**Background**

Plants that stack sacks, crates and whole layers of goods onto pallets need one machine that lifts a full layer and serves several pallets from one spot. We need a palletizing robot arm for them. Its control cabinet is a separate product. We expect to sell 300 a year. It is a mid-priced machine: cost counts, but a stopped line costs the user more.

**Goals**

- Carry 470 kg, gripper included, at 3150 mm from the swing axis.
- Keep the tool flange facing straight down while the load travels.
- Serve stations all round the base: at least a full turn between end stops.
- With full load, swing at 75°/s or more, turn the load at 150°/s or more, and lift it at 1.5 m/s or more with the outer arm level.
- Return to a taught position within 0.2 mm.
- Let any motor be changed on site without taking the arm apart, and let the taught positions be recovered afterwards.

**Constraints**

- Gripper interface: ISO 9409-1-200-6-M12.
- It is bolted to a concrete foundation. The part that stands on the floor, with its sockets but without the plugs, fits in 1300 x 1300 mm.
- Mass without cabinet: 2150 kg.
- Supply from the cabinet: 400 V drives, 24 V brakes and electronics.
- Dusty halls, cleaned with a water jet: IP65.
- The robot works behind a fence in several shifts. End stops must hold an axis against its own drive.
- Users add hoses and valves for their grippers; the outer arm needs a fixed place for them.

# The design

**What 470 kg asks at full reach**

The payload weighs 4610 N. I split the 3150 mm into 500 from the swing axis A1 to the shoulder A2, 1300 of link arm, 1050 of forearm, and 300 from the tilt axis A5 to the tool axis A6. With everything stretched out level, the payload alone asks 4.61 kN x 2.65 m = 12.2 kNm of A2. I estimate 8.4 kNm more from the arm's own weight, so 20.6 kNm together. The elbow A3 sees 4.61 x 1.35 = 6.2 kNm, and about 8.2 with the forearm and wrist. A5 sees 4.61 x 0.3 = 1.4 kNm, and about 1.6 with the parts that hang there.

A1 carries no weight in torque, but it has to start the load. At full reach the payload's inertia is 470 x 3.15² = 4660 kg m². A start of 5 m/s² at the flange is 1.6 rad/s², so 7.4 kNm before the arm itself.

**Keeping the flange level**

Two rods and a triangle at the elbow could hold the flange level without a motor. On 300 mm cranks they would carry only 4.6 kN. But they bring at least five more pivots, each to be sealed against dust and each adding play. I drive A5 instead and let the controller hold the angle. That costs a 17 kg motor and a 26 kg reducer at the wrist. A forearm roll would cost as much again, some 1 kNm on A2, for a motion that palletizing never uses.

**Helping the shoulder**

Without help, A2 needs 20.6 kNm standing still. Through a ratio of 242 at 85% that is 100 Nm at the motor, and twice what a 10 kNm reducer is made for. So the arm gets a counterbalance.

A steel spring with a suitable force curve, 47 to 65 kN over 442 mm, stores about 53 kJ. At 800 MPa in shear that is some 200 kg of wire. Nitrogen over oil does it with two 9 kg flasks. The bore is 70 and the rod 38, which leaves 2714 mm² for the oil: 47 kN at 175 bar and 65 kN at 240 bar. With the link arm level the lever is 217 mm. In slow motion the gas then stands near 209 bar, so it gives 57 kN x 0.217 m = 12.3 kNm and leaves A2 about 8.3. At the bottom of its travel, 20° lower, the lever is down to 173 mm, and A2 has to hold about 9.3.

The cylinder only ever pulls, so the rod can't buckle. Its pivot in the column is the hardest-worked pin. It fits one deep bore in the far wall, and the bearing sits 55 mm outside that: 65 kN x 55 mm = 3.6 kNm, or 290 MPa in a 50 mm pin of quenched and tempered 42CrMo4. A second fitted bore in the near wall would have to line up over 460 mm of casting. There the pin's thinner shank passes free and only draws it home.

**Drives**

All five joints use a bought servo motor with brake and resolver, a hobbed and case-hardened pinion, and a bought cycloidal reducer whose preloaded bearings also carry the joint.

| Axis | Needed, kNm | Rated / peak, kNm | Ratio | Speed |
|---|---|---|---|---|
| A1 | 7.4 plus the arm, starting | 8.9 / 24.9 | 217 | 84°/s |
| A2 | 9.3 | 9.9 / 25 | 242 | 78°/s |
| A3 | 8.2 | 9.7 / 25 | 237 | 82°/s |
| A5 | 1.6 | 2.1 / 5.3 | 140 | 150°/s |
| A6 | the load's inertia only | 2.1 / 5.3 | 140 | 177°/s |

In torque the shoulder is the tight one. In power both it and the elbow go past their motors' 7.7 kW: 9.3 x 1.36 / 0.85 = 15 kW at 78°/s, and 8.2 x 1.43 / 0.85 = 14 kW at 82°/s. The elbow's whole 155° take 1.9 s at that speed, so the motors' mean load over a cycle has still to be worked out. The elbow's motor is a flat type, 240 square and 200 long, and hides inside the elbow behind a round cover.

**Castings**

At 300 a year, sand casting suits the five big pieces. Welded boxes would need the same boring afterwards, and many fitted plates before it. Base, column and link arm are ductile iron. The link arm's hollow section, about 420 x 270 with 17 mm walls, stays under 10 MPa in bending with the load at rest, and near 15 at A2's peak torque, so stiffness sets it. The open arch and fork at its foot are still to be calculated. Forearm and swing frame are A356-T6, because the same shapes in iron would weigh 2.6 times as much where A2 and A3 must lift them.

Casting asks for 1.5° of draft, 3 mm of stock on joint faces, and core holes that are capped later. In aluminium the reducers' case screws go in 2.2 diameters deep, against 1.5 in iron. A steel ring spreads the load under A5's carrier screws.

The smaller pieces follow their shapes. Pins, rod and tool flange are turned, the drum's sheets are laser-cut and rolled, and the lids are laser-cut. The two electrical boxes are cast.

The foot measures 1064 mm across its pads. Payload and arm tip it with about 27 kNm. I allow 40 with starts and stops. Between opposite anchor pairs 1002 mm apart that is 40 kN, shared by two M24 bolts.

**Turning more than once round**

A1 runs ±185°, and its stops lie just beyond. That is more than a full turn, so a fixed lug would block it too early. A dog under the column therefore throws a rocker over, and only then does the rocker lean on a buffer. The buffers of the three main axes bear their drive's rated torque. At A2 that is 9.9 kNm / 0.301 m = 33 kN on 2510 mm², or 13 MPa. Squeezed by 30%, they hand over to iron ledges that are meant to take the peak.

The cables have to follow the same turn. A hollow shaft would take the pinion's place in the middle of the reducer. I let the conduit roll as a loop inside a drum round the pedestal, on a polypropylene tray and shelf and along a liner, clear of brackets and seams. Above that it comes up through the column, runs along its outside, and goes into the hollow link arm, out at its head, and over to the forearm. Each motor has its own power and resolver cable. A sealed box on the column reads the resolvers.

**Putting it together and keeping it running**

The base goes on an open stand and takes the rocker, tray, liner and fixed drum sheets. The column comes down with its reducer already fitted and is screwed on from below. Link arm, forearm and the bench-built wrist follow, and each joint gets its motor once it is screwed together. Then come the cables, while the drum is still open. The counterbalance is pinned on without pressure and filled afterwards. Lids, drum and covers close the job.

A motor comes out with its pinion once its plugs and four screws are off; at the elbow two covers come off first. Its brake leaves with it, so the arm must be propped and the reducer's oil drained first. At the shoulder the counterbalance's pressure must be let off too: its 12.3 kNm would throw the unloaded arm, which weighs in with 8.4 at most, upward. To find zero again, each axis has a cartridge with a sprung feeler, which a probe presses into a notch on the neighbouring link. Its seats are milled to a size from the joint's face, so the 2 mm gap doesn't depend on raw casting.

**Check against the brief**

- 470 kg at 3150 mm: met in standing torque at A3 and A5. At the shoulder it isn't shown: 9.3 of 9.9 kNm leaves only 6%, with an estimated arm weight, and every 10 K of cold takes 0.35 kNm from the gas. The arm's weight must be settled, and the filling pressure set for the coldest hall. The reducers' tilting capacity has to be confirmed by their supplier. The wrist hangs on one cheek of the forearm; I estimate 36 MPa there in a hard start against about 60 that the alloy endures, still to be tested.
- Flange facing down: met while the forearm is between 45° above level and 100° below. A2 and A3 both at top speed the same way would ask 160°/s of A5. A5 gives 150, so the controller slows them by 6%.
- Full turn: met, 370°. The controller narrows A3 where the wrist would meet the column.
- Speeds: met for the swing, 84°/s, and for turning the load, 177°/s. The elbow alone is geared for the lift: the hand stays level and doesn't turn with the forearm, so it rises at 1.43 x 1.05 = 1.5 m/s. With a ratio of 265 the elbow would reach only 73°/s and 1.3 m/s, so it has 237; that leaves 9.7 kNm and asks 14 kW. That is 41 Nm at 3250 rpm, where the motor's rated power covers 23, so the lift with full load isn't shown: the motor's short-time torque there has to be confirmed, and its heating calculated and tested.
- Within 0.2 mm: to be tested. No axis has a second encoder at its output.
- Motor change: met. Recovery of taught positions: to be tested.
- Gripper interface: met in its threads, dowel, centring bore and rim. The heads of A6's case screws stand beside the tool flange's upper 7 mm and leave it 230 mm there, too little to centre a gripper on. So its lower 13 mm have the standard's outer diameter, 250 mm, and A6's notch lies in the narrower neck above.
- Floor space: met, 1064 x 1152 mm with the sockets.
- Mass: missed. I estimate 2380 kg against 2150; the column's full far wall, the trailing stop and the large elbow drive are part of it. Pedestal, column and link arm must lose 230 kg in their walls; how much stiffness allows has to be worked out.
- Supply: met, with 400 V motors and 24 V brakes and electronics.
- IP65: to be tested.
- End stops: not shown at the three main axes. A2's ledge takes 25 / 0.301 = 83 kN from the drive's peak, and 31 more from the load at the lower stop; the lugs' roots and A1's rocker need their sums. At A5 the buffer has no ledge beside it and bears the peak alone, 5.3 kNm / 0.184 m on 1345 mm², or 21 MPa: to be tested, with a ledge added if it gives too far. A6 has no end stop, only the controller's limit: missed. No cable of the robot crosses it, but a fault there could tear a gripper's hoses. It needs a trailing stop for its 700°, unless the buyer agrees to the limit alone. The stops can't absorb a run at full speed; motors and brakes must do that, and after a crash the buffers are replaced and the axis is inspected. A drive that runs away may get no such help, and that case is missed: the main axes need crushable stops ahead of the ledges, their travel and room to be worked out. A1's must take 0.5 x 4660 x 1.47² = 5 kJ from the payload alone, and on top of that the arm's share and what the drive still pushes in.
- Place for hoses: met, a pad with two M8 threads on the forearm.
- Several shifts: the life of reducers, seals and cable loop is open until it is reckoned from a user's cycle.
- Cost: not costed. The column, with its many cores and long boring time, is the piece to watch.

**Not yet in the model**

- The lighter walls of pedestal, column and link arm, the crushable stops of the main axes, and A6's end stop; release waits for all three.

design.py (build123d, millimetres) builds the pieces and their assembly, and ends with product, the parts list, where each made piece names the folder of its shop programs. Its other words: bodies: what moves as one, the first standing still; joins: how the copies of a body hold; joints: a tree, each at 0 in the pose drawn; stops: copies that meet at the end of a range; loops: pins that close a linkage; couples: gears, screws, belts and cables; followers: pushed along until they touch; springs: their two ends; order: each copy with the way it comes from, and how far; show: about six seconds of the product at work; stands: false if it is held, hung or bolted down; mounted: what a wall, door or bench holds; pushed: stays until it is moved on; yearly: how many are made in a year; spec: the ratings, loads, sizes and flows of such a product; drives: what moves each axis; tools: tool points with their payload; harnesses: wires and cables with their ends, holds and runs, cut to length. Part 1 of 4:

FILE: design.py
"""Five-axis palletizing robot, 470 kg at 3150 mm reach: iron and aluminium castings, cycloidal reducers, hydropneumatic counterbalance."""

import math
from bisect import bisect
from collections import namedtuple
from functools import cache
from itertools import accumulate

from build123d import *


# ---------------------------------------------------------------- axes and pose
SHOULDER_OUT, SHOULDER_UP, LINK_L, ARM_L, WRIST_OUT, WRIST_DOWN = 500, 1045, 1300, 1050, 300, 250
SWING, LEAN, RISE = -58, 29, 14  # A1 from straight ahead, link arm back from upright, forearm above level
A1_LIMIT, A2_LIMITS, A3_LIMITS, PITCH_LIMITS, A6_LIMIT, OVERRUN = 185, (-130, 20), (0, 155), (-100, 45), 350, 2

# ---------------------------------------------------------------- castings
STOCK, DRAFT, CAST_PLAY = 3, 1.5, 1  # machining stock, draft angle, room left at a raw cast face
FOOT_R, FOOT_T, RING_R, RING_TOP_R, RING_H = 520, 26, 454, 474, 122
PAD_OUT, PAD_W, PAD_H, ANCHOR_OUT, ANCHOR_GAP, ANCHOR_D = 532, 336, 58, 501, 230, 25
WINDOW_ANGLE, WINDOW_Z = 37, (44, 106)
PEDESTAL_R, PEDESTAL_WALL = 250, 30
DRUM_R, DRUM_T, DRUM_TOP, DRUM_SCREW_Z = 450, 1.9, 549, 136
DECK_R, DECK_Z, DECK_T, HUB_R = 490, 555, 28, 292
HOUSING_R, HOUSING_FACE_R, OPENING_R, HOUSING_Y = 312, 286, 201, (-135, 205)
COLUMN_WALL, CHEEK_Y, BAY_X = 22, -108, (-170, 440)
BAY_WALL_Z, BULKHEAD_Z = 925, 776  # top of the bay's far wall, and foot of the box beam that ties both walls at the counterbalance's pivot
TAIL_PIN, TAIL_Y, TAIL_BOSS_R = (485, 838), (-142, 320), 62
CRANK_PIN, EAR_R, FORK_Y, EAR_Y = (245, 15), 74, (340, 410), 462
DISC_R, DISC_Y, HEAD_R, HEAD_Y, HEAD_RECESS_R = 308, (243, 320), 224, (284, 492), 158
LINK_MID, LINK_WALL, LINK_CORE_HOLE = 306, 17, (530, 42)
ELBOW_R, ELBOW_Y, RECESS_R, COVER_Y, COVER_T, COVER_PCD, HATCH_R = 243, -98, 152, -12, 1.9, 284, 144.5
TIP_R, TIP_Y, ARM_MID, ARM_WALL, ARM_CORE_HOLE = 156, 228, 60, 18, (850, 52)
ROOT_R, HORN_R, ROOT_WALL = 18, 22, 34  # the wrist's cheek grows out of the arm by a wide blend, blunt horns and a thickened far wall
WRIST_GAP = (56, 127)  # the two slanted faces that the wrist swings between, from upright
SWING_R, SWING_Y, HAND_R, HAND_TOP, SHELF_Z = 141, -85, 140, -100, -62

# Link arm: along it, front and rear edge, inner and outer face, fullness outside and inside
LINK_ROWS = [(-70, -268, 285, 250, 440, (5, 4)), (60, -268, 292, 232, 452, (5, 4)), (200, -238, 258, 212, 468, (4.5, 3.4)), (400, -200, 222, 202, 476, (4, 3)),
             (620, -176, 198, 206, 478, (4, 3)), (850, -158, 180, 216, 480, (4, 3)), (1050, -152, 170, 228, 482, (4.5, 3.4)), (1190, -164, 172, 240, 483, (5, 4)), (1290, -172, 172, 250, 483, (5, 4))]
PANEL_Y, LINK_PANEL = 486, [(165, -118, 182), (380, -78, 150), (720, -56, 118), (1180, -80, 104)]  # along it, front and rear edge
# Forearm: along it, underside and top, near and far face, fullness far and near
ARM_ROWS = [(0, -ELBOW_R, ELBOW_R, ELBOW_Y, 205, (3.4, 3)), (140, -218, 238, -98, 196, (3.4, 3)), (290, -152, 223, -94, 180, (3.4, 3)), (430, -103, 208, -90, 170, (3.4, 3)),
            (640, -84, 183, -84, 180, (3.6, 3)), (860, -126, 155, -80, 210, (5, 3.2)), (ARM_L, -150, 150, -76, 218, (6, 3.4))]
# Column: its outline from the side (x, z) and from above (x, y); each rib's crest (x, y, z)
COLUMN_TOP = [(-345, 1282), (-192, 1170), (-72, 1090), (78, 1012), (245, 956), (478, 928)]
COLUMN_TAIL = [(545, 875), (588, 760), (604, 640), (605, 560)]
COLUMN_THROAT = [(-452, 640), (-478, 705), (-570, 760)]
COLUMN_NEAR = [(-195, -118), (-40, -133), (150, -136), (340, -141), (480, -162), (640, -215)]
COLUMN_FAR = [(640, -60), (575, 110), (490, 200), (-400, 200), (-600, 120), (-600, 20), (-300, -35)]
RIB_T, HUB_RIB_X = 22, 152
RIBS = [[(-345, -90, 1282), (-192, -160, 1170), (-72, -205, 1090), (78, -215, 1012), (245, -200, 956), (452, -146, 927)],
        [(-312, -122, 998), (-212, -172, 958), (-98, -248, 904), (38, -268, 845), (218, -232, 797), (480, -146, 766)],
        [(-452, -128, 834), (-350, -160, 796), (-262, -262, 764), (-152, -328, 730), (0, -322, 698), (198, -258, 664), (450, -140, 648)],
        [(-545, -118, 768), (-452, -200, 690), (-368, -280, 622), (-300, -350, 572)]]

# ---------------------------------------------------------------- drives
Reducer = namedtuple("Reducer", "name flange_d flange_t case_pcd case_n case_m body_d spigot out carrier_d out_pcd out_n out_m pocket_d plate module z1 z2 face pins crank_d reach wall kg torque")
BIG = Reducer("Swivel", 540, 30, 500, 20, 16, 460, 125, 50, 400, 365, 18, 16, 336, 35, 2, 18, 72, 25, 54, 46, 155, 28, 195, 10000)
SIDE = Reducer("Shoulder", 540, 30, 500, 20, 16, 460, 12, 150, 400, 350, 18, 16, 316, 35, 2, 18, 66, 25, 66, 46, 75, 28, 185, 10000)  # its case turns; the motor sits on the carrier's side
MID = Reducer("Elbow", 450, 28, 420, 24, 12, 390, 12, 145, 345, 278, 30, 12, 252, 30, 1.5, 18, 72, 22, 59, 40, 46, 32, 125, 10000)
SMALL = Reducer("Wrist", 280, 32, 256, 16, 10, 225, 69, 35, 190, 166, 18, 10, 146, 40, 1, 22, 59, 14, 52, 20, 140, 29, 26, 2100)
Motor = namedtuple("Motor", "name square length stator bore pilot pcd corner screw flange_t shaft key sleeve seal draw kw torque peak kg rpm amps socket_at")
LONG = Motor("Main", 196, 300, 160, 107, 180, 215, 120, 12, 18, 32, (10, 8), 50, (72, 8), 8, 7.7, 48, 135, 39, 3250, 27, 90)
# A flat many-pole type on an IEC 60072 FF265 flange, to lie behind the elbow's recess; its rotor is an eighth larger than the long motor's, as the forearm is its only heat sink
SHORT = Motor("Elbow", 240, 200, 226, 176, 230, 265, 142.5, 12, 18, 32, (10, 8), 50, (72, 8), 6, 7.7, 48, 135, 41, 3250, 27, 125)
LIGHT = Motor("Wrist", 168, 240, 138, 92, 130, 165, 95, 10, 18, 24, (8, 7), 40, (62, 7), 6, 3.8, 20, 55, 17, 4200, 15, 198)
SHAFT_L, PILOT_H, KEY_L, KEY_AT, KEY_PROUD = 54, 4, 32, 26, 3
SPIGOT_H, ECCENTRIC, EFFICIENCY = 8, 1.5, 0.85
PLAY, SLIP, MILLED_SLIP = 0.04, 0.02, 0.1  # off a shaft that runs or slides; off a centring spigot (H7/h6); off one that is milled on a casting
SOCKET_D, SOCKET_H, ELBOW_SOCKET = 26, 16, (24, 30)  # angled socket: height and nose
TOOL_D, TOOL_T, TOOL_PCD, TOOL_BORE, TOOL_M = 250, 25, 200, 125, 12  # ISO 9409-1-200-6-M12: rim, holes, centring bore and dowel
TOOL_RIM_H, TOOL_NECK_D = 13, 230  # above its rim the tool flange is narrower, to pass the heads of A6's case screws

# ---------------------------------------------------------------- counterbalance
BALANCE_Y, PIN_D, PIN_NECK_D, EYE_BEARING, TAIL_BEARING = 375, 50, 60, (80, 40), (90, 28)
TAIL_GRIP, TOE_GRIP = 105, 34  # how deep the pins stand in the column and in the fork's inner cheek
BORE_D, BARREL_D, BARREL_Z, ROD_D, ROD_M = 70, 95.25, (60, 580), 38, 27
REAR_EYE_D, REAR_EYE_W, ROD_EYE_D, ROD_EYE_W, ROD_EYE_NECK = 160, 100, 112, 50, 92
PISTON_L, PISTON_BACK, GLAND_M, GLAND_THREAD, GLAND_D = 38, 697, 80, 20, 75
GAS_BAR, FILL_BAR, TOP_BAR = 140, 175, 240  # nitrogen alone; oil with the rod right in; with it right out, at speed
MANIFOLD_Z, MANIFOLD_T, MANIFOLD_L, MANIFOLD_W, MANIFOLD_R, PORT_Z = 502, 56, 372, 56, 66, 534
FLASK_D, FLASK_L, FLASK_OUT, GAUGE_OUT = 166, 255, (172, -134), 112
CAP_PCD, PIN_PCD, PIN_SCREWS = 106, 80, 6

# ---------------------------------------------------------------- cable way and boxes
FEED_D, THIN_FEED_D, LEAD_D, EARTH_D = 18, 13, 6.8, 6.1  # the cables of a main motor, a wrist motor and a resolver; the earth wire
Clamp = namedtuple("Clamp", "name ways high wide gap screw")  # ways: each bore's offset and diameter
BROAD, THICK = Clamp("Loop clamp", [(0, 66.5)], 82, 32, 77, 6), Clamp("Conduit clamp", [(0, 53.5)], 68, 32, 69, 8)
THIN, PAIR = Clamp("Arm conduit clamp", [(0, 40.5)], 52, 26, 53, 6), Clamp("Cable clamp", [(-6, FEED_D), (11, LEAD_D)], 32, 24, 44, 6)
LOOP_R, DECK_HOLE, ENTRY_D, GROMMET_D, SEAL_D = 382, (374, 0, 116, 190), 84, 64, 76
GROMMET_WAYS = {"power": (12, 0, FEED_D), "resolver": (-14, 0, LEAD_D)}  # each cable's place and bore
SEAL_WAYS = {"A5": (-22, -11, THIN_FEED_D), "A1": (-20, 11, FEED_D), "A2": (0, 22, FEED_D), "A3": (20, 11, FEED_D), "A6": (22, -11, THIN_FEED_D), "PE": (-7, -24, EARTH_D), "X31": (7, -24, LEAD_D)}
Case = namedtuple("Case", "long wide high feet")
JUNCTION, RESOLVER_BOX = Case(176, 130, 130, (116, 52)), Case(240, 150, 84, (196, 60))
BOX_WALL, BOX_FLOOR, BOX_CORNER, LID_T, GASKET_T = 7, 6, 11, 4.76, 3
LID_GAP, SPACER_D, LEAD_M = 2, 8, 16  # the lids' screws clamp on spacers in the foam
BOARD, BOARD_HOLES, STANDOFF_H, HEADER_PITCH = (170, 116, 1.6), (158, 104), 15, (56, 76)
X30_Z, X30_CUT, X30_HOLES, X30_PITCH, X31_Z, X31_D, ENTRY_UP = 88, (112, 36), (130, 32), 19, 36, 25, 70

# ---------------------------------------------------------------- end stops and mastering
# A main axis's buffer bears its drive's rated torque at 12 to 14 MPa, and catches the axis at jog speed. Squeezed by SQUASH, it hands over to an iron ledge beside it,
# which takes the peak torque. Motors and brakes stop a run at full speed; after a crash the buffers are replaced and the axis is inspected
Block = namedtuple("Block", "name wide thick long screws screw_l", defaults=[12])
BLOCK1, BLOCK2 = Block("Swivel buffer", 110, 32, 45, [(-30, 0), (30, 0)]), Block("Buffer", 50, 54, 80, [(0, -14), (0, 14)])
BLOCK3, BLOCK5 = Block("Elbow buffer", 68, 44, 50, [(-18, 0), (18, 0)]), Block("Wrist buffer", 24, 60, 25, [(0, 0)], 16)
STOP_R1, STOP_R2, STOP_R3, STOP_R5, BLOCK_FOOT = 297, 301, 282, 184, 4
SQUASH, LEDGE_T = 0.3, 16
STOP_ANGLE, ROCKER_Z, ROCKER_L, ROCKER_T, ROCKER_TIP, ROCKER_PIN, ROCKER_BOSS, DOG_W = 135, 80, 430, 32, 22, 25, 5, 50  # A1's trailing stop
CHANNEL_R = (238, 314)  # back and front of the channel that holds its buffers
GAUGE_R1, GAUGE_R2, GAUGE_R3, FEELER_REACH, NOTCH_D, CARTRIDGE_M = 468, 348, 273, 48, 10, 12  # reach: from a cartridge's milled seat to the milled land with the notch
LAND_H = 5  # a land stands this far over the raw faces that its feeler passes

# ---------------------------------------------------------------- frames
UP, DOWN, FAR, NEAR = (0, 0, 1), (0, 0, -1), (0, 1, 0), (0, -1, 0)
FLIP = Rot(180, 0, 0)
SLOPE = math.tan(math.radians(DRAFT))


def frame(x, y, z, out=UP, along=(1, 0, 0)):
    """A place whose z points out of a face, and whose x points along it."""
    return Plane((x, y, z), x_dir=along, z_dir=out).location


def polar(r, degrees):
    return r * math.cos(math.radians(degrees)), r * math.sin(math.radians(degrees))


def ring_of(at, pcd, count, start=0):
    return [at * Pos(*polar(pcd / 2, start + 360 * k / count)) for k in range(count)]


def corners(at, long, wide):
    return [at * Pos(i * long / 2, j * wide / 2) for i in (-1, 1) for j in (-1, 1)]


def lug_place(axis, r, degrees, way, back=0):
    """The face of a stop lug, set back from a radius at an angle from upright about an axis along y; it looks round the axis."""
    return Pos(*axis) * Rot(0, degrees, 0) * frame(0, 0, r, (way, 0, 0), UP) * Pos(0, 0, -back)


def ledge_place(axis, r, degrees, way, b):
    """Where the moving lug's face is when it has squeezed a buffer as far as it may."""
    return lug_place(axis, r, degrees - way * math.degrees(SQUASH * b.long / r), way, -b.long / 2)


BASE = Rot(0, 0, -90 - SWING)
SHOULDER = frame(-SHOULDER_OUT, 0, SHOULDER_UP, FAR)
LINK = Pos(SHOULDER.position) * Rot(0, LEAN, 0)
ARM = LINK * Pos(0, 0, LINK_L) * Rot(0, RISE - LEAN, 0)
WRIST = ARM * Pos(-ARM_L, 0, 0) * Rot(0, -RISE, 0)
ACROSS, HEAD, TIP, HAND = frame(0, 0, 0, FAR), frame(0, 0, LINK_L, FAR), frame(-ARM_L, 0, 0, FAR), Pos(-WRIST_OUT, 0, 0)
TAIL, EAR = frame(TAIL_PIN[0], 0, TAIL_PIN[1], FAR), frame(CRANK_PIN[0], 0, CRANK_PIN[1], FAR)

# The seat of each reducer's case; z points toward the carrier's face
SEAT_Z1, SEAT_Y2, SEAT_Y3, SEAT_Y5, SEAT_Z6 = 485, 275, 235, 100, TOOL_T + SMALL.out - WRIST_DOWN
SEAT1, SEAT2 = frame(0, 0, SEAT_Z1, DOWN), frame(0, SEAT_Y2, 0, NEAR)
SEAT3, SEAT5, SEAT6 = frame(0, SEAT_Y3, 0, FAR, (-1, 0, 0)), frame(0, SEAT_Y5, 0, FAR, UP) * Rot(0, 0, -15), HAND * frame(0, 0, SEAT_Z6, DOWN)
# The face that each reducer's carrier is screwed to; z points toward the reducer
OUT1, OUT2 = frame(0, 0, SEAT_Z1 - BIG.out), SHOULDER * Pos(0, 0, SEAT_Y2 - SIDE.out)
OUT3, OUT5 = frame(0, SEAT_Y3 + MID.out, LINK_L, NEAR), frame(-ARM_L, SEAT_Y5 + SMALL.out, 0, NEAR)

REAR_PIVOT, FRONT_PIVOT = (TAIL * Pos(0, 0, BALANCE_Y)).position, (LINK * EAR * Pos(0, 0, BALANCE_Y)).position
PULL = (FRONT_PIVOT - REAR_PIVOT).normalized()
BARREL, ROD = (frame(*p, PULL, Vector(FAR).cross(PULL)) for p in (REAR_PIVOT, FRONT_PIVOT))

# Clamps: x runs with the cables from the base outward; those under the deck, at the shoulder and at the elbow lean toward their loops
LOOP_TILT, CLAMP_TILT = 20, 35
BASE_CLAMP = Rot(0, 0, 30) * frame(LOOP_R, 0, 70, UP, NEAR)
LOOP_CLAMP = Rot(0, 0, -22) * frame(LOOP_R, 0, 525, DOWN, FAR) * Rot(0, LOOP_TILT, 0)
TAIL_CLAMP, DECK_CLAMP, HUB_CLAMP = frame(366, 240, 630, UP, (-0.3, 1, 0)), frame(-30, 430, 604, UP, (-1, 0.25, 0)) * Rot(0, -LOOP_TILT, 0), frame(0, 142, 790, UP, (-1, 0, 0))
FOOT_CLAMP, HEAD_CLAMP = frame(-45, 345, 50, FAR, UP) * Rot(0, LOOP_TILT, 0), frame(-5, 457, LINK_L - 12, FAR, (-0.6, 0, 0.8)) * Rot(0, -CLAMP_TILT, 0)
ELBOW_POST = frame(-290, 250, 172, FAR, (-1, 0, -0.3))
ELBOW_CLAMP = ELBOW_POST * Rot(0, CLAMP_TILT, 0)
ARM_CLAMPS = [frame(-520, 186, 120, FAR, (-1, 0, -0.2)), frame(-860, 224, 62, FAR, (-1, 0, -0.1))]
WRIST_CLAMP = frame(-182, 104, SHELF_Z + 4, UP, NEAR)
ARM_ENTRY, ELBOW_TURN = frame(-398, 160, 128, FAR, UP), 18  # the A3 motor's sockets are turned toward its cables' way in
JUNCTION_AT, RESOLVER_AT = Pos(0, 526, 140), Pos(280, -25, 792)
ENTRY_Z = JUNCTION_AT.position.Z + ENTRY_UP
BRACKET_ANGLES = (270, 188, 352, 70, 112)  # all but the first
BRACKET_T, BRACKET_W, BRACKET_FOOT, BRACKET_BEND = 7.94, 30, 65, 10

# A1 turns more than once round, so a dog under the column first throws a rocker on the pedestal over from one buffer to the other
PAST = math.radians(A1_LIMIT + OVERRUN - 180)
ROCKER_THROW = STOP_R1 * math.sin(PAST) + DOG_W / 2 * math.cos(PAST) + ROCKER_TIP
ROCKER_SWING, CHANNEL_HALF = math.asin(ROCKER_THROW / ROCKER_L), ROCKER_THROW + ROCKER_TIP + BLOCK1.long
ROCKER_PIVOT = Rot(0, 0, STOP_ANGLE) * frame(STOP_R1 - ROCKER_T / 2, 0, ROCKER_Z, (1, 0, 0), UP)
DOG = Rot(0, 0, STOP_ANGLE + 90)
STOP_TOP = 425
BASE_BUFFERS = [ROCKER_PIVOT * frame(STOP_TOP - ROCKER_Z - LEDGE_T - 2 - BLOCK1.wide / 2, side * CHANNEL_HALF, ROCKER_T / 2, (0, -side, 0)) for side in (1, -1)]
# The lugs of the other axes, each between two faces; the first face carries or meets a buffer, and a third is that of the ledge
ENDS2, ENDS3, AXIS2, AXIS3, AXIS5 = ((-92, 1), (96, -1)), ((-145, 1), (142, -1)), (-SHOULDER_OUT, 213, SHOULDER_UP), (0, 212, 0), (0, ARM_MID, 0)
COLUMN_STOPS = [(lug_place(AXIS2, STOP_R2, a, w, BLOCK2.long / 2), lug_place(AXIS2, STOP_R2 - 18, a - 30 * w, -w), ledge_place(AXIS2, STOP_R2, a, w, BLOCK2)) for a, w in ENDS2]
DISC_STOP = [lug_place((0, AXIS2[1] - LEDGE_T + 3, 0), STOP_R2, a + 90 + limit + OVERRUN * w, -w, BLOCK2.long / 2) for (a, w), limit in zip(ENDS2, A2_LIMITS[::-1])]
HEAD_STOPS = [[Pos(0, 0, LINK_L) * p for p in (lug_place(AXIS3, STOP_R3, a, w, BLOCK3.long / 2), lug_place(AXIS3, STOP_R3, back, -w), ledge_place(AXIS3, STOP_R3, a, w, BLOCK3))] for (a, w), back in zip(ENDS3, (-165, 173))]
ARM_STOPS = [(lug_place(AXIS3, STOP_R3, a - 90 + limit + OVERRUN * w, -w, BLOCK3.long / 2 - 0.5), lug_place(AXIS3, STOP_R3 - 4, a - 90 + limit + 19 * w, w) * Rot(0, 14, 0)) for (a, w), limit in zip(ENDS3, A3_LIMITS[::-1])]
ARM_BUFFERS = [Pos(-ARM_L, 0, 0) * lug_place(AXIS5, STOP_R5, a, w) for a, w in zip(WRIST_GAP, (-1, 1))]
SWING_STOPS = [(lug_place(AXIS5, STOP_R5, a + limit + OVERRUN * w, -w, BLOCK5.long), lug_place(AXIS5, SWING_R - 18, a + limit + 45 * w, w)) for a, w, limit in zip(WRIST_GAP, (-1, 1), PITCH_LIMITS)]

# At its mastering angle each axis has its notch under the feeler pin of the cartridge on the next link
MASTERING = {"A1": -120, "A2": -110, "A3": 90, "A5": 0, "A6": 0}
NOTCH = {"A1": Rot(0, 0, 105) * Pos(GAUGE_R1, 0, DECK_Z - 7), "A2": Rot(0, 13, 0) * frame(0, 196, GAUGE_R2, NEAR), "A3": Pos(0, 0, LINK_L) * Rot(0, 168, 0) * frame(0, AXIS3[1] - BLOCK3.thick / 2 - LAND_H, GAUGE_R3, NEAR),
         "A5": Pos(-ARM_L, 0, 0) * Rot(0, -125, 0) * Pos(0, 160, TIP_R + LAND_H), "A6": Pos(TOOL_NECK_D / 2, 0, 18.5) * Rot(0, 80, 0)}
CARTRIDGE = {axis: link * NOTCH[axis] * Pos(0, 0, FEELER_REACH) for axis, link in (
    ("A1", Rot(0, 0, -90 - MASTERING["A1"])), ("A2", Pos(SHOULDER.position) * Rot(0, -90 - MASTERING["A2"], 0)), ("A3", Rot(0, MASTERING["A3"] - 90, 0) * Pos(0, 0, -LINK_L)),
    ("A5", Rot(0, MASTERING["A5"], 0) * Pos(ARM_L, 0, 0)), ("A6", HAND * Rot(0, 0, MASTERING["A6"]) * Pos(0, 0, -WRIST_DOWN)))}

PITCH = {3: 0.5, 4: 0.7, 5: 0.8, 6: 1, 8: 1.25, 10: 1.5, 12: 1.75, 16: 2, 20: 2.5, 24: 3}
CLEAR = {3: 3.4, 4: 4.5, 5: 5.5, 6: 6.6, 8: 9, 10: 11, 12: 13.5, 16: 17.5}
HEAD_D = {3: 5.5, 4: 7, 5: 8.5, 6: 10, 8: 13, 10: 16, 12: 18, 16: 24}
KEY_AF = {3: 2.5, 4: 3, 5: 4, 6: 5, 8: 6, 10: 8, 12: 10, 16: 14}
PLUG_M, PLUG_PITCH, FIXTURE_D = 14, 1.5, 6.6


# ---------------------------------------------------------------- sketches and features
def outline(points, plane=Plane.XY):
    """A face through corners (u, v) and rounded or chamfered ones (u, v, radius or -chamfer); a list of points is a smooth curve on from the corner before."""
    ends = [Vector(*(p[-1] if isinstance(p, list) else p)[:2]) for p in points]
    stops = []
    for k, (p, here) in enumerate(zip(points, ends)):
        if isinstance(p, tuple) and len(p) == 3:
            a, b = (ends[k - 1] - here).normalized(), (ends[(k + 1) % len(ends)] - here).normalized()
            half = math.acos(a.dot(b)) / 2
            back = p[2] / math.tan(half) if p[2] > 0 else -p[2]
            stops.append([here + a * back, *[here + (a + b).normalized() * (p[2] / math.sin(half) - p[2])] * (p[2] > 0), here + b * back])
        else:
            stops.append([here])
    edges = []
    for k, p in enumerate(points):
        start = stops[k - 1][-1]
        edges.append(Edge.make_spline([start, *(Vector(*q) for q in p)]) if isinstance(p, list) else Edge.make_line(start, stops[k][0]))
        if len(stops[k]) > 1:
            edges.append((Edge.make_three_point_arc if len(stops[k]) == 3 else Edge.make_line)(*stops[k]))
    return plane.location * Face(Wire(edges))


def turn(points, at=Location(), mode=Mode.ADD, degrees=360):
    """Revolves a profile (radius, height) about the z of a place."""
    return revolve(at * outline(points, Plane.XZ), Axis(at.position, Plane(at).z_dir), degrees, mode=mode)


def band(r0, r1, z0, z1):
    return [(r0, z0), (r1, z0), (r1, z1), (r0, z1)]


def pad(at, long, wide, deep, radius=6, mode=Mode.ADD, slope=2 * SLOPE):
    """A cast pad or lug with draft; its top is the place."""
    def top(grow, z):
        a, b = long / 2 + grow, wide / 2 + grow
        return at * outline([(-a, -b, radius + grow), (a, -b, radius + grow), (a, b, radius + grow), (-a, b, radius + grow)], Plane.XY.offset(z))
    return loft([top(0, 0), top(deep * slope, -deep)], ruled=True, mode=mode)


def boss(at, r, deep, mode=Mode.ADD):
    return turn([(0, 0), (r, 0, 3), (r + 2 * SLOPE * deep, -deep), (0, -deep)], at, mode)


def hexagon(af, z=0):
    return outline([polar(af / math.sqrt(3), 60 * k) for k in range(6)], Plane.XY.offset(z))


def teeth(module, count, z, start=0):
    """An involute spur gear's section, 20 degrees, with 0.05 modules of backlash."""
    pitch_r = module * count / 2
    base_r, root_r, tip_r = pitch_r * math.cos(math.radians(20)), pitch_r - 1.25 * module, pitch_r + module
    unrolled = lambda r: math.degrees(math.tan(a := math.acos(min(base_r / r, 1))) - a)
    half = lambda r: 90 / count - math.degrees(0.025 * module / pitch_r) + unrolled(pitch_r) - unrolled(r)
    radii, edges = (max(base_r, root_r), pitch_r, tip_r), []
    for k in range(count):
        a = start + 360 * k / count
        for side in (-1, 1):
            edges.append(Edge.make_three_point_arc(*(polar(r, a + side * half(r)) for r in radii)))
            if base_r > root_r:
                edges.append(Edge.make_line(*(polar(r, a + side * half(r)) for r in (root_r, base_r))))
        edges.append(Edge.make_three_point_arc(*(polar(tip_r, a + side * half(tip_r)) for side in (-1, 0, 1))))
        edges.append(Edge.make_three_point_arc(*(polar(root_r, a + b) for b in (half(root_r), 180 / count, 360 / count - half(root_r)))))
    return Pos(0, 0, z) * Face(Wire(edges))


# A machined round seat: the ring r0 to r1 is cleared from the place up to `high`; lead is the height of a bore's (+) or spigot's (-) chamfered mouth
Seat = namedtuple("Seat", "name at r0 r1 high lead", defaults=[0])
# A drilled hole from the place down; m and thread are its tap and the thread's depth
Bore = namedtuple("Bore", "at d depth m thread pitch", defaults=[0, 0, 0])


def tapped(at, m, thread, pitch=0, depth=0):
    pitch = pitch or PITCH[m]
    return Bore(at, round(m - pitch + 0.01, 1), depth or thread + 2 * pitch, m, thread, pitch)


def machine(seats=(), bores=()):
    """Cuts seats and holes out of the part being built."""
    for s in seats:
        inner = [(s.r0 - 1, s.high), (s.r0, s.high - 1)] if s.lead < 0 else [(s.r0, s.high)]
        outer = [(s.r1, s.lead - 1), (s.r1 + 1 + s.high - s.lead, s.high)] if s.lead > 0 else [(s.r1, s.high)]
        turn([(s.r0, 0), (s.r1, 0), *outer, *inner], s.at, Mode.SUBTRACT)
    drills = []
    for b in bores:
        mouth = [(b.m / 2, 1), (b.m / 2, -b.thread), (b.d / 2, -b.thread)] if b.m else [(b.d / 2, 1)]
        drills.append(turn([(0, 1), *mouth, (b.d / 2, -b.depth), (0, -b.depth - 0.3 * b.d)], b.at, Mode.PRIVATE))
    if drills:
        add(drills, mode=Mode.SUBTRACT)


def section(x, y0, y1, z0, z1, n, mid):
    """The outline across X at x: y0 to y1 wide at height mid, z0 to z1 high; n is its fullness above and below. Both halves lean in from mid by the draft."""
    y, half, edges = (y0 + y1) / 2, (y1 - y0) / 2, []
    for high, power in zip((z1 - mid, z0 - mid), n):
        lean = min(1.5 * SLOPE * abs(high), 0.6 * half)
        turns = [k * math.pi / 400 for k in range(401)]
        rise = [abs(math.sin(t)) ** (2 / power) if 0 < k < 400 else 0 for k, t in enumerate(turns)]
        fine = [Vector(x, y + (half - lean * r) * math.copysign(abs(math.cos(t)) ** (2 / power), math.cos(t)), mid + high * r) for t, r in zip(turns, rise)]
        run = [0, *accumulate((b - a).length for a, b in zip(fine, fine[1:]))]
        spots = [(bisect(run, s := run[-1] * k / 12) - 1, s) for k in range(1, 12)]
        points = [fine[0], *(fine[i] + (fine[i + 1] - fine[i]) * ((s - run[i]) / (run[i + 1] - run[i])) for i, s in spots), fine[-1]]
        ways = [Vector(0, -lean, way * high).normalized() * (run[-1] / 12) for way in (1, -1)]
        edges.append(Edge.make_spline(points, ways, parameters=list(range(13)), scale=False))
    return Wire(edges)


def even(rows, count):
    """Rows at even steps, on curves that pass through the given ones and never overshoot them."""
    flat = [(*r[:5], *r[5]) for r in rows]
    steps = [math.hypot(b[0] - a[0], max(abs(v - u) for u, v in zip(a[1:5], b[1:5]))) for a, b in zip(flat, flat[1:])]
    rates = [[(v - u) / h for u, v in zip(a, b)] for a, b, h in zip(flat, flat[1:], steps)]
    slopes = [rates[0], *([2 * p * q / (p + q) if p * q > 0 else 0 for p, q in zip(a, b)] for a, b in zip(rates, rates[1:])), rates[-1]]
    out = []
    for i in range(count):
        s, k = i * sum(steps) / (count - 1), 0
        while k < len(steps) - 1 and s > steps[k]:
            s, k = s - steps[k], k + 1
        t, h = s / steps[k], steps[k]
        r = [(1 + 2 * t) * (1 - t) ** 2 * a + t * (1 - t) ** 2 * h * p + t * t * (3 - 2 * t) * b + t * t * (t - 1) * h * q for a, b, p, q in zip(flat[k], flat[k + 1], slopes[k], slopes[k + 1])]
        out.append((*r[:5], (r[5], r[6])))
    return out


def limb(rows, mid, along, count, wall=0, bulb=False):
    """A smooth limb through its rows, parted at y = mid; with a wall, the room inside it. A bulb closes its start round the joint's axis."""
    rows = [(x, a + wall, b - wall, c + wall, d - wall, n) for x, a, b, c, d, n in rows]
    if bulb:
        x, _, r, near, far, n = rows[0]
        thin = lambda angle, power: (1 - math.cos(math.radians(angle)) ** power) ** (1 / power)
        rows = [(x - polar(r, a)[0], -polar(r, a)[1], polar(r, a)[1], mid + (near - mid) * thin(a, n[1]), mid + (far - mid) * thin(a, n[0]), tuple(2.4 + (p - 2.4) * a / 90 for p in n))
                for a in range(6, 90, 12)] + rows
    plane = Plane((0, 0, 0), x_dir=along, z_dir=FAR)
    return Solid.make_loft([plane * section(*r, mid) for r in even(rows, count)])


def rib(crest, root_y):
    """A drafted rib with a round crest, standing out of the column's near wall."""
    wires = []
    for k, (x, y, z) in enumerate(crest):
        before, after = crest[max(k - 1, 0)], crest[min(k + 1, len(crest) - 1)]
        across = Vector(before[2] - after[2], 0, after[0] - before[0]).normalized()
        neck, root, half = Vector(x, y + 0.45 * RIB_T, z), Vector(x, root_y, z), RIB_T / 2 + SLOPE * (root_y - y)
        a, b, c, d = neck + across * (RIB_T / 2), neck - across * (RIB_T / 2), root - across * half, root + across * half
        wires.append(Wire([Edge.make_three_point_arc(a, (x, y, z), b), Edge.make_line(b, c), Edge.make_line(c, d), Edge.make_line(d, a)]))
    return Solid.make_loft(wires)


def lug(faces, toward, deep, inner, outer, half=17):
    """The cast lug between two faces, which are 2 x half wide along y; it is drawn from the mould that way."""
    def across(down):
        grow, y = (down - 2 * half) * SLOPE, faces[0].position.Y + toward[1] * (half - down)
        points = [(face * Pos(x, 0, grow)).position for face, turned_round in zip(faces, (1, -1)) for x in (-inner - grow, outer + grow)[::turned_round]]
        return outline([(p.X, p.Z, 3) for p in points], Plane.XZ.offset(-y))
    loft([across(0), across(deep)], ruled=True)


def buffer_lug(faces, b, toward, deep, inner):
    """The lug that a buffer is screwed to, and the ledge that it lies on."""
    seat, back, ledge = faces
    under = Pos(0, -toward[1] * (b.thick / 2 + CAST_PLAY + LEDGE_T / 2), 0)
    lug((seat, back), toward, deep, inner, b.wide / 2, b.thick / 2)
    lug((under * ledge, under * seat * Pos(0, 0, -6) * FLIP), toward, deep - b.thick - CAST_PLAY, inner - 1, b.wide / 2 - 2, LEDGE_T / 2)


def motor_place(at, g):
    return at * Pos(0, 0, -g.reach)


def case_seats(at, g, lip):
    return [Seat("REDUCER FACE", at, g.body_d / 2 - 6, g.flange_d / 2 + 4.5, STOCK + 0.5), Seat("REDUCER BORE", at * Pos(0, 0, -lip), g.body_d / 2 - 20, g.body_d / 2, lip, lip)]


def motor_seats(at, g, m):
    back = motor_place(at, g) * FLIP
    return [Seat("MOTOR FACE", back, 0, m.corner + 1, STOCK + 0.5),
            Seat("MOTOR PILOT", back * Pos(0, 0, -PILOT_H - 1), 0, m.pilot / 2, PILOT_H + 1, PILOT_H + 1),
            Seat("SEAL BORE", back * Pos(0, 0, -PILOT_H - 3 - m.seal[1]), 0, m.seal[0] / 2, m.seal[1] + 2, m.seal[1] + 2),
            Seat("PINION WAY", back * Pos(0, 0, -g.wall - 1), 0, m.sleeve / 2 + 3, g.wall - PILOT_H - 2 - m.seal[1])]


def case_screws(at, g):
    return ring_of(at, g.case_pcd, g.case_n, 180 / g.case_n)


def motor_screws(at, g, m):
    return ring_of(motor_place(at, g) * FLIP, m.pcd, 4, 45)


def case_grip(g):
    """How far the case's screws go into the casting: 1.5 diameters in iron, 2.2 in aluminium."""
    return (2.2 if g in (MID, SMALL) else 1.5) * g.case_m


def case_bores(at, g):
    return [tapped(p, g.case_m, round(case_grip(g)) + 5) for p in case_screws(at, g)]


def motor_grip(g, m):
    """How far the motor's screws go into the casting at least: 1.2 diameters in iron, 1.6 in aluminium."""
    return (1.6 if g in (MID, SMALL) else 1.2) * m.screw


def motor_bores(at, g, m):
    thread = round(motor_grip(g, m)) + 4
    return [tapped(p, m.screw, thread, depth=thread + 1.5 * PITCH[m.screw] + 0.1) for p in motor_screws(at, g, m)]


def drive_seats(at, g, m, lip):
    return case_seats(at, g, lip) + motor_seats(at, g, m)


def drive_bores(at, g, m):
    return case_bores(at, g) + motor_bores(at, g, m)


def output_pad(at, g, mode=Mode.ADD):
    """The raised face and spigot for a reducer's carrier, with their stock."""
    turn([(0, -12), (g.carrier_d / 2 + 2, -12), (g.carrier_d / 2, STOCK), (g.pocket_d / 2 + STOCK + 1, STOCK), (g.pocket_d / 2 + STOCK, SPIGOT_H), (0, SPIGOT_H)], at, mode)


def output_back(at, g):
    return at * Pos(0, 0, -g.plate) * FLIP


def output_screws(at, g):
    return ring_of(output_back(at, g), g.out_pcd, g.out_n, 180 / g.out_n)


def output_plugs(at, g):
    return ring_of(output_back(at, g), g.pocket_d - 34, 2, 90)


def output_seats(at, g):
    return [Seat("CARRIER FACE AND SPIGOT", at, (g.pocket_d - MILLED_SLIP) / 2, g.carrier_d / 2 + 3, SPIGOT_H, -1),
            Seat("SCREW HEAD TRACK", output_back(at, g), g.out_pcd / 2 - 12.5, g.out_pcd / 2 + 12.5, STOCK + 0.5), *plug_seats(output_plugs(at, g))]


def plug_seats(places):
    return [Seat("OIL PLUG SPOT FACE", p, 0, 12, STOCK + 0.5) for p in places]


def plug_bores(places, through):
    return [tapped(p, PLUG_M, 16, PLUG_PITCH, through) for p in places]


def output_bores(at, g):
    return [*(Bore(p, CLEAR[g.out_m], g.plate + 1) for p in output_screws(at, g)), *plug_bores(output_plugs(at, g), g.plate + SPIGOT_H + 1)]


def clamp_screws(at, c):
    return [at * Pos(0, side * c.gap / 2) for side in (-1, 1)]


def clamp_pad(at, c, deep, slope=2 * SLOPE, mode=Mode.ADD):
    pad(at, c.wide + 4, c.gap + 3 * c.screw, deep, 6, mode, slope)


def clamp_bores(at, c):
    return [tapped(p, c.screw, 2 * c.screw + (5 if c is BROAD else 2)) for p in clamp_screws(at, c)]


def buffer_screws(at, b):
    return [at * Pos(*p) for p in b.screws]


def buffer_bores(places, b):
    return [tapped(s, 6, b.screw_l - BLOCK_FOOT + 2) for p in places for s in buffer_screws(p, b)]


def gauge_seat(at):
    """A cartridge's seat, cut from behind by a disc cutter to a size from the joint's face; x of the place points away from the axis."""
    return Seat("GAUGE SEAT", at * Pos(36, 0), 0, 55, 6)


def land_seat(at):
    return Seat("GAUGE LAND", at, 0, 19, STOCK + 0.5)


def side_face(at, long, wide):
    """Takes the stock off a pad that a cutter passes with its side."""
    pad(at * Pos(0, 0, STOCK + 1), long, wide, STOCK + 1, 1, Mode.SUBTRACT, 0)


def cartridge_bore(axis):
    return tapped(CARTRIDGE[axis], CARTRIDGE_M, 14, depth=FEELER_REACH - 4)


def notch_bore(axis):
    """The notch is a drill's point"""
    return Bore(NOTCH[axis] * Pos(0, 0, 0.5), NOTCH_D, 1)


# ---------------------------------------------------------------- base frame
# Rolled sheets: outer radius, start and angle, foot and top, holes (angle, height, diameter), thickness
Rolled = namedtuple("Rolled", "r start angle foot top holes t", defaults=[DRUM_T])
NUT_HEAD, HATCH_TURNS, HATCH_SCREWS = 0.6, (0, 120), [(a, z) for a in (-2, 62) for z in (170, 420)]
RIVET_NUTS = [(a + t, z) for t in HATCH_TURNS for a, z in HATCH_SCREWS]
DRUM_HOLES = [*((a, DRUM_SCREW_Z, CLEAR[8]) for a in BRACKET_ANGLES), (90, ENTRY_Z, ENTRY_D), *((a, z, 9) for a, z in RIVET_NUTS)]


def drum_sheet(r, start, angle, foot, top):
    return Rolled(r, start, angle, foot, top, [(start + (a - start) % 360, z, d) for a, z, d in DRUM_HOLES if (a - start) % 360 < angle and z < top])


DRUM, DRUM_PANEL, DRUM_SKIRT = drum_sheet(DRUM_R, 180, 180, RING_H + 1, DRUM_TOP), drum_sheet(DRUM_R, 60, 60, FOOT_T, DRUM_TOP), drum_sheet(DRUM_R - DRUM_T, 108, 314, FOOT_T, 150)
DRUM_HATCH = Rolled(DRUM_R + NUT_HEAD + DRUM_T, -3.5, 67, DRUM.foot, DRUM_TOP, [(a, z, CLEAR[6] + 0.4) for a, z in HATCH_SCREWS])
DRUM_BRACKETS = [Rot(0, 0, a + 90) * Pos(0, DRUM_T * (a > DRUM_SKIRT.start)) for a in BRACKET_ANGLES]
# The cable loop touches only smooth plastic: its lower strand lies on a tray, its upper one on a shelf, and both roll along a liner that covers brackets, seams and rivet nuts.
# The liner is open behind one hatch, where the shelf ties its ends together
TRAY_R, TRAY_ANGLES, TRAY_Z, TRAY_T = (322, 434), (108, 376), 44, 6.35
TRAY_NOTCH = Rot(0, 0, STOP_ANGLE) * outline(band(0, TRAY_R[0] + 8, -CHANNEL_HALF - 50, CHANNEL_HALF + 50))
TRAY_SCREWS = [Rot(0, 0, a) * Pos(TRAY_R[0] + inset, 0, TRAY_Z) for a, inset in ((128, 24), (182, 10), (229, 10), (288, 10), (323, 10), (361, 10))]
LINER_R, LINER_T, LINER_SCREW_Z, SINK_D = DRUM_R - 2 * DRUM_T - BRACKET_T - 0.3, 3.04, (60, 118), 9.4
LINER_SCREWS = [(a, z) for a in BRACKET_ANGLES if a > DRUM_SKIRT.start for z in LINER_SCREW_Z]
LINER = Rolled(LINER_R, 57, 306, TRAY_Z + 1, DRUM_TOP - 2, [(90, ENTRY_Z, ENTRY_D), *((a, z, CLEAR[4]) for a, z in LINER_SCREWS), *((a, DRUM_SCREW_Z, 10) for a in BRACKET_ANGLES)], LINER_T)
SHELF_R, SHELF_ANGLES, SHELF_TOP = (330, LINER_R - LINER_T), (354, 456), 402

QUARTERS = [Rot(0, 0, 90 * k) for k in range(4)]
ANCHORS = [q * Pos(side * ANCHOR_GAP / 2, -ANCHOR_OUT, PAD_H) for q in QUARTERS for side in (-1, 1)]
BASE_FIXTURE = ring_of(Pos(0, 0, FOOT_T), 820, 4, 10)  # holes that hold it on the mill
BRACKET_Y = DRUM_T + 0.3 - DRUM_R
BRACKET_SCREW = Pos(0, BRACKET_Y + BRACKET_FOOT - 15, FOOT_T)
EARTH_SCREW, POST_FOOT = Pos(40, 350, 60), Pos(NOTCH["A1"].position.X, NOTCH["A1"].position.Y, RING_H + 2)
ROCKER_SEAT = ROCKER_PIVOT * Pos(0, 0, -0.5)
WINDOWS = [q * Rot(0, 0, 45 - WINDOW_ANGLE / 2) for q in QUARTERS]
BASE_SEATS = [*output_seats(OUT1, BIG), *(Seat("ANCHOR SPOT FACE", p, 0, 24, 12) for p in ANCHORS), land_seat(POST_FOOT)]
BASE_BORES = [*output_bores(OUT1, BIG), *(Bore(p, FIXTURE_D, FOOT_T + 1) for p in BASE_FIXTURE), *clamp_bores(BASE_CLAMP, BROAD), tapped(EARTH_SCREW, 8, 16), tapped(POST_FOOT, 12, 22),
              *(tapped(b * BRACKET_SCREW, 8, 16) for b in DRUM_BRACKETS), *(tapped(p, 6, 14) for p in corners(JUNCTION_AT, *JUNCTION.feet) + TRAY_SCREWS),
              Bore(ROCKER_SEAT, ROCKER_PIN, 7.3), tapped(ROCKER_SEAT * Pos(0, 0, -7), 20, 32), *buffer_bores(BASE_BUFFERS, BLOCK1),
              *(Bore(frame(side * ANCHOR_OUT, 0, 0, DOWN), 20, 30) for side in (-1, 1)), *(Bore(p, ANCHOR_D, PAD_H + 1) for p in ANCHORS)]


def rocker_room():
    """The cored channel that the rocker swings in, with a ledge over each buffer; a boss keeps the rocker off the raw wall"""
    top, ledge = STOP_TOP - ROCKER_Z, CHANNEL_HALF - (1 - SQUASH) * BLOCK1.long
    side = [(FOOT_T - ROCKER_Z, CHANNEL_HALF), (top - LEDGE_T, CHANNEL_HALF), (top - LEDGE_T, ledge), (top + 1, ledge + 0.5)]
    extrude(ROCKER_SEAT * outline([*((z, -y) for z, y in side), *side[::-1]], Plane.XY.offset(-ROCKER_BOSS)), 56, mode=Mode.SUBTRACT)
    boss(ROCKER_SEAT * Pos(0, 0, STOCK), 24, ROCKER_BOSS + STOCK + 1)


@cache
def base_casting():
    top = OUT1.position.Z
    roof, neck = top - BIG.plate - STOCK, BIG.carrier_d / 2 + 28
    with BuildPart() as base:
        turn([(PEDESTAL_R - PEDESTAL_WALL + 6, 0), (FOOT_R, 0), (FOOT_R - 1, FOOT_T, 8), (RING_TOP_R + 14, 46, 20), (RING_TOP_R, RING_H, 8), (RING_R + 2, RING_H, -2), (RING_R, FOOT_T, -3),
              (PEDESTAL_R + 6, FOOT_T, -16), (neck, top - 5, -6), (0, top - 5), (0, roof), (neck - 24, roof, -3)])
        output_pad(OUT1, BIG)
        for q in QUARTERS:
            pad(q * Pos(0, 35 - PAD_OUT, PAD_H + STOCK), PAD_W - 4, 66, PAD_H + STOCK, 8, slope=SLOPE)
            for side in (-1, 1):
                x = side * (PAD_W / 2 - 13)
                loft([q * outline(band(x - w, x + w, -out, 16 - RING_R), Plane.XY.offset(z)) for w, out, z in ((10, PAD_OUT - 7, FOOT_T), (9, PAD_OUT - 8, PAD_H), (6, RING_R - 6, RING_H - 6))], ruled=True)
        for gusset in range(195, 421, 45):
            loft([Rot(0, 0, gusset) * outline(band(r0, r1, -w, w), Plane.XY.offset(z)) for r0, r1, w, z in ((235, 315, 13, FOOT_T - 2), (222, 238, 8, 200))], ruled=True)
        # The trailing stop's channel on its web; pads for clamp, tray, earth screw, mastering post and junction box
        channel = pad(Rot(0, 0, STOP_ANGLE) * Pos(sum(CHANNEL_R) / 2, 0, STOP_TOP), CHANNEL_R[1] - CHANNEL_R[0], 2 * CHANNEL_HALF + 66, STOP_TOP - FOOT_T + 2, 8, Mode.PRIVATE, SLOPE)
        add(channel & turn([(0, 0), (356, 0), (349, STOP_TOP + 1), (0, STOP_TOP + 1)], mode=Mode.PRIVATE))  # the cable loop rolls past its corners
        loft([Rot(0, 0, STOP_ANGLE) * outline(band(r0, 262, -w, w), Plane.XY.offset(z)) for r0, w, z in ((228, 105, FOOT_T - 1), (215, 60, STOP_TOP - 5))], ruled=True)
        rocker_room()
        clamp_pad(BASE_CLAMP, BROAD, BASE_CLAMP.position.Z - FOOT_T + 2)
        for place in TRAY_SCREWS:
            long = TRAY_R[1] + 6 - math.hypot(place.position.X, place.position.Y)
            pad(place * Pos(long / 2 - 10, 0), long, 18, TRAY_Z - FOOT_T + 2)
        boss(EARTH_SCREW, 16, EARTH_SCREW.position.Z - FOOT_T + 2)
        turn([(0, STOCK), (14, STOCK), (16, -76), (0, -76)], POST_FOOT * Pos(0, 3))
        for side in (-1, 1):
            pad(JUNCTION_AT * Pos(side * JUNCTION.feet[0] / 2, -12), 26, 102, JUNCTION_AT.position.Z, slope=SLOPE)
        for w in WINDOWS:
            turn(band(RING_R - 10, FOOT_R, *WINDOW_Z), w * Rot(0, 0, 2), Mode.SUBTRACT, WINDOW_ANGLE - 4)
            for end in (2, WINDOW_ANGLE - 2):
                pad(w * Rot(0, 0, end) * frame(FOOT_R, 0, sum(WINDOW_Z) / 2, (1, 0, 0), UP), WINDOW_Z[1] - WINDOW_Z[0], 30, 76, 14, Mode.SUBTRACT, 0)
        pad(Rot(0, 0, STOP_ANGLE) * Pos(RING_TOP_R + 12, 0, WINDOW_Z[0] + 1), 84, 30, WINDOW_Z[0] + 2 - FOOT_T, mode=Mode.SUBTRACT, slope=0)  # the floor's drain
    return base.part


def pedestal_window():
    """The hand hole to the carrier screws and the oil drain of A1, behind a hatch"""
    return pad(Rot(0, 0, 45) * frame(PEDESTAL_R + 15, 0, 300, (1, 0, 0), UP), 150, 170, 90, 30, Mode.PRIVATE, 0)


def make_base_frame():
    with BuildPart() as base:
        add(base_casting())
        add(pedestal_window(), mode=Mode.SUBTRACT)
        side_face(ROCKER_SEAT, 54, 54)
        machine(BASE_SEATS, BASE_BORES)
    return base.part


def on_drum(angle, z):
    return Rot(0, 0, angle) * frame(DRUM_R, 0, z, (1, 0, 0), UP)


def make_rolled(s):
    with BuildPart() as sheet:
        turn(band(s.r - s.t, s.r, s.foot, s.top), Rot(0, 0, s.start), degrees=s.angle)
        for angle, z, d in s.holes:
            turn(band(0, d / 2, -25, 5), on_drum(angle, z), Mode.SUBTRACT)
    return sheet.part


LINER_SINKS = [on_drum(*p) * Pos(0, 0, LINER_R - LINER_T - DRUM_R) * FLIP for p in LINER_SCREWS]


def make_loop_liner():
    with BuildPart() as liner:
        add(make_rolled(LINER))
        for place in LINER_SINKS:
            turn([(0, 1), (SINK_D / 2 + 1, 1), (0, -SINK_D / 2)], place, Mode.SUBTRACT)
    return liner.part


BRACKET_TOP = DRUM_SCREW_Z + 15

BRACKET_BORES = [tapped(frame(0, BRACKET_Y, z, NEAR), m, BRACKET_T + 3) for z, m in ((DRUM_SCREW_Z, 8), *((z, 4) for z in LINER_SCREW_Z))]


def make_drum_bracket():
    y, z, t = BRACKET_Y, FOOT_T, BRACKET_T
    with BuildPart() as bracket:
        extrude(outline([(y, z, BRACKET_BEND + t), (y + BRACKET_FOOT, z), (y + BRACKET_FOOT, z + t), (y + t, z + t, BRACKET_BEND), (y + t, BRACKET_TOP), (y, BRACKET_TOP)], Plane.YZ), BRACKET_W / 2, both=True)
        machine(bores=[*BRACKET_BORES, Bore(BRACKET_SCREW * Pos(0, 0, t), CLEAR[8], t + 1)])
    return bracket.part


def sector(radii, angles):
    """A part of a flat ring."""
    arcs = [Edge.make_three_point_arc(*(polar(r, a) for a in (angles[0], sum(angles) / 2, angles[1]))) for r in radii]
    return Face(Wire([*arcs[::-1], *(Edge.make_line(*(polar(r, a) for r in radii)) for a in angles)]))


def make_loop_shelf():
    with BuildPart() as shelf:
        extrude(sector(SHELF_R, SHELF_ANGLES), TRAY_T, UP)
        for screw in (BASE.inverse() * p for p in clamp_screws(LOOP_CLAMP, BROAD)):  # a key reaches the column's clamp through these
            below = (screw * Pos(0, 0, (screw.position.Z - SHELF_TOP + TRAY_T / 2) / math.cos(math.radians(LOOP_TILT)))).position
            turn(band(0, 8, 0, TRAY_T), Pos(below.X, below.Y), Mode.SUBTRACT)
    return shelf.part


def make_loop_tray():
    with BuildPart() as tray:
        with BuildSketch():
            add(sector(TRAY_R, TRAY_ANGLES))
            add(TRAY_NOTCH, mode=Mode.SUBTRACT)
            with Locations([(p.position.X, p.position.Y) for p in TRAY_SCREWS]):
                Circle(4, mode=Mode.SUBTRACT)
        extrude(amount=TRAY_T)
    return tray.part


ROCKER_BORE = Bore(Pos(0, 0, ROCKER_T), ROCKER_PIN, ROCKER_T + 1)


@cache
def rocker_outline():
    """Whichever way it leans, the flank on that side stands upright and lies flat on its buffer."""
    apex, hip, heel = ROCKER_L + ROCKER_TIP / math.sin(ROCKER_SWING), 230, 34
    half = (apex - hip) * math.tan(ROCKER_SWING)
    return outline([(-heel, -heel, 25), (hip, -half, 60), (apex, 0, ROCKER_TIP), (hip, half, 60), (-heel, heel, 25)])


def make_stop_rocker():
    with BuildPart() as rocker:
        extrude(rocker_outline(), ROCKER_T, UP)
        machine(bores=[ROCKER_BORE])
    return rocker.part


def make_rocker_screw():
    with BuildPart() as screw:
        turn([(0, -67), (9, -67), (10, -66), (10, -44), (8.2, -44), (8.2, -40), ((ROCKER_PIN - PLAY) / 2, -40), ((ROCKER_PIN - PLAY) / 2, 0), (18, 0), (18, 16, -1.5), (0, 16)])
        extrude(hexagon(12, 16), 10, DOWN, mode=Mode.SUBTRACT)
    return screw.part


# ---------------------------------------------------------------- rotating column
HUB_TOP, MAIN_LIP, SKIRT_Y, MOTOR_PAD = SEAT_Z1 + BIG.reach, 45, 224, 190
GROOVE_Y = AXIS2[1] - BLOCK2.thick / 2 - CAST_PLAY - LEDGE_T  # the floor of the groove that the link arm's lug runs in
CABLE_WINDOW = frame(BAY_X[0] + 10, -20, SHOULDER_UP - 10, (1, 0, 0), UP)
CONDUIT_WINDOW = frame(376, 210, 668, FAR)
LIFTING_THREADS = [Pos(468, 40, 934), Pos(-SHOULDER_OUT, OUT2.position.Y - 21, SHOULDER_UP + HOUSING_R - 3)]  # for two M20 eyebolts
HUB_PLUGS = [frame(130, 100, HUB_TOP)]
DECK_FIXTURE = [Pos(*polar(425, a), DECK_Z) * FLIP for a in (45, 60, 75, 115, 245, 265, 285, 305)]  # holes that hold it on the mill
TOOLING_LAND = (92, 36)
TOOLING_LANDS = [Pos(x, y, DECK_Z - 1) for x, y in ((0, DECK_R - 38), (0, 38 - DECK_R), (360, 200), (-360, 200))]  # where the casting's two feet and two clamping lugs were
COLUMN_SEATS = [*case_seats(SEAT1, BIG, MAIN_LIP + 2), *motor_seats(SEAT1, BIG, LONG)[1:], *output_seats(OUT2, SIDE), *motor_seats(OUT2, SIDE, LONG), *plug_seats(HUB_PLUGS),
                Seat("PIVOT FACE", TAIL * Pos(0, 0, TAIL_Y[1]), 17, TAIL_BOSS_R + 2, STOCK + 0.5), Seat("PIVOT BORE", TAIL * Pos(0, 0, TAIL_Y[1] - TAIL_GRIP - 2), 10, PIN_D / 2, TAIL_GRIP + 2, TAIL_GRIP + 2),
                Seat("END CAP FACE", TAIL * Pos(0, 0, TAIL_Y[0]) * FLIP, 0, 40, 36)]
COLUMN_GAUGES = [gauge_seat(CARTRIDGE["A1"]), gauge_seat(CARTRIDGE["A2"] * Rot(0, 0, 90))]
COLUMN_BORES = [*drive_bores(SEAT1, BIG, LONG), *output_bores(OUT2, SIDE), *motor_bores(OUT2, SIDE, LONG), *plug_bores(HUB_PLUGS, BIG.wall + 1), *(Bore(p, FIXTURE_D, 40) for p in DECK_FIXTURE),
                *clamp_bores(LOOP_CLAMP, BROAD), *clamp_bores(TAIL_CLAMP, THICK), *clamp_bores(DECK_CLAMP, THICK), *clamp_bores(HUB_CLAMP, PAIR), *(tapped(p, 20, 32) for p in LIFTING_THREADS),
                *(tapped(p, 6, 14) for p in corners(RESOLVER_AT, *RESOLVER_BOX.feet)), *buffer_bores([f[0] for f in COLUMN_STOPS], BLOCK2), cartridge_bore("A1"), cartridge_bore("A2")]


def drafted(points, y0, y1, centre, size):
    """A side outline (x, z) drawn out along y; it shrinks toward its centre on both sides of the parting at y = 0."""
    def at(y):
        f = 1 - SLOPE * abs(y) / size
        move = lambda p: (centre[0] + (p[0] - centre[0]) * f, centre[1] + (p[1] - centre[1]) * f, *p[2:])
        return outline([[move(q) for q in p] if isinstance(p, list) else move(p) for p in points], Plane.XZ.offset(-y)).outer_wire()
    return Solid.make_loft([at(y) for y in (y0, 0, y1)], ruled=True)


@cache
def column_hull(wall=0):
    """The column's body between shoulder and tail; with a wall, the room inside it."""
    top, tail = [(x, z - 1.1 * wall) for x, z in COLUMN_TOP], [(x - 1.2 * wall, z) for x, z in COLUMN_TAIL[:-1]]
    floor = DECK_Z + 2 + wall
    side = [top[0], top[1:], [*tail, (COLUMN_TAIL[-1][0] - 1.2 * wall, floor)], (-462 + wall, floor), [(x + wall, z + wall / 2) for x, z in COLUMN_THROAT]]
    near = [(x + wall * (k == 0) / 2, y + wall) for k, (x, y) in enumerate(COLUMN_NEAR)]
    far = [(x - wall * (x > 0), y - wall * (1 if y > 100 else -1 if x < 0 else 0)) for x, y in COLUMN_FAR]
    with BuildPart() as hull:
        add(drafted(side, -230, 230, (0, floor), 420))
        extrude(outline([near[0], near[1:], *((*p, 60) for p in far[:4]), *far[4:6], (*far[6], 80)], Plane.XY.offset(DECK_Z - 50)), 900, UP, mode=Mode.INTERSECT)
    return hull.part


@cache
def shoulder_rooms():
    """The motor's room behind the ring and the reducer's room, with the wall between them that carries both."""
    front, room_r, wall_y = HOUSING_Y[0], HOUSING_R - COLUMN_WALL, OUT2.position.Y
    back, mouth = wall_y - SIDE.plate - STOCK, SIDE.body_d / 2 + 14
    with BuildPart() as rooms:
        turn([(0, front), (OPENING_R + 2, front), (OPENING_R, front + 46), (room_r - 16, front + 46, -10), (room_r - 2, -30), (room_r - 2, back, -10), (0, back)], SHOULDER)
        turn([(0, SKIRT_Y + 10), (mouth, SKIRT_Y + 10), (mouth, GROOVE_Y + 6), (room_r - 5, GROOVE_Y - 32), (room_r - 4, wall_y - 5, -10), (0, wall_y - 5)], SHOULDER)
        output_pad(OUT2, SIDE, Mode.SUBTRACT)
        turn([(0, -SIDE.reach - STOCK), (LONG.corner, -SIDE.reach - STOCK), (LONG.corner + 3, -SIDE.plate), (0, -SIDE.plate)], OUT2, Mode.SUBTRACT)
        turn([(0, SIDE.wall - SIDE.reach), (88, SIDE.wall - SIDE.reach, -8), (100, SPIGOT_H + 1), (0, SPIGOT_H + 1)], OUT2)
    return rooms.part
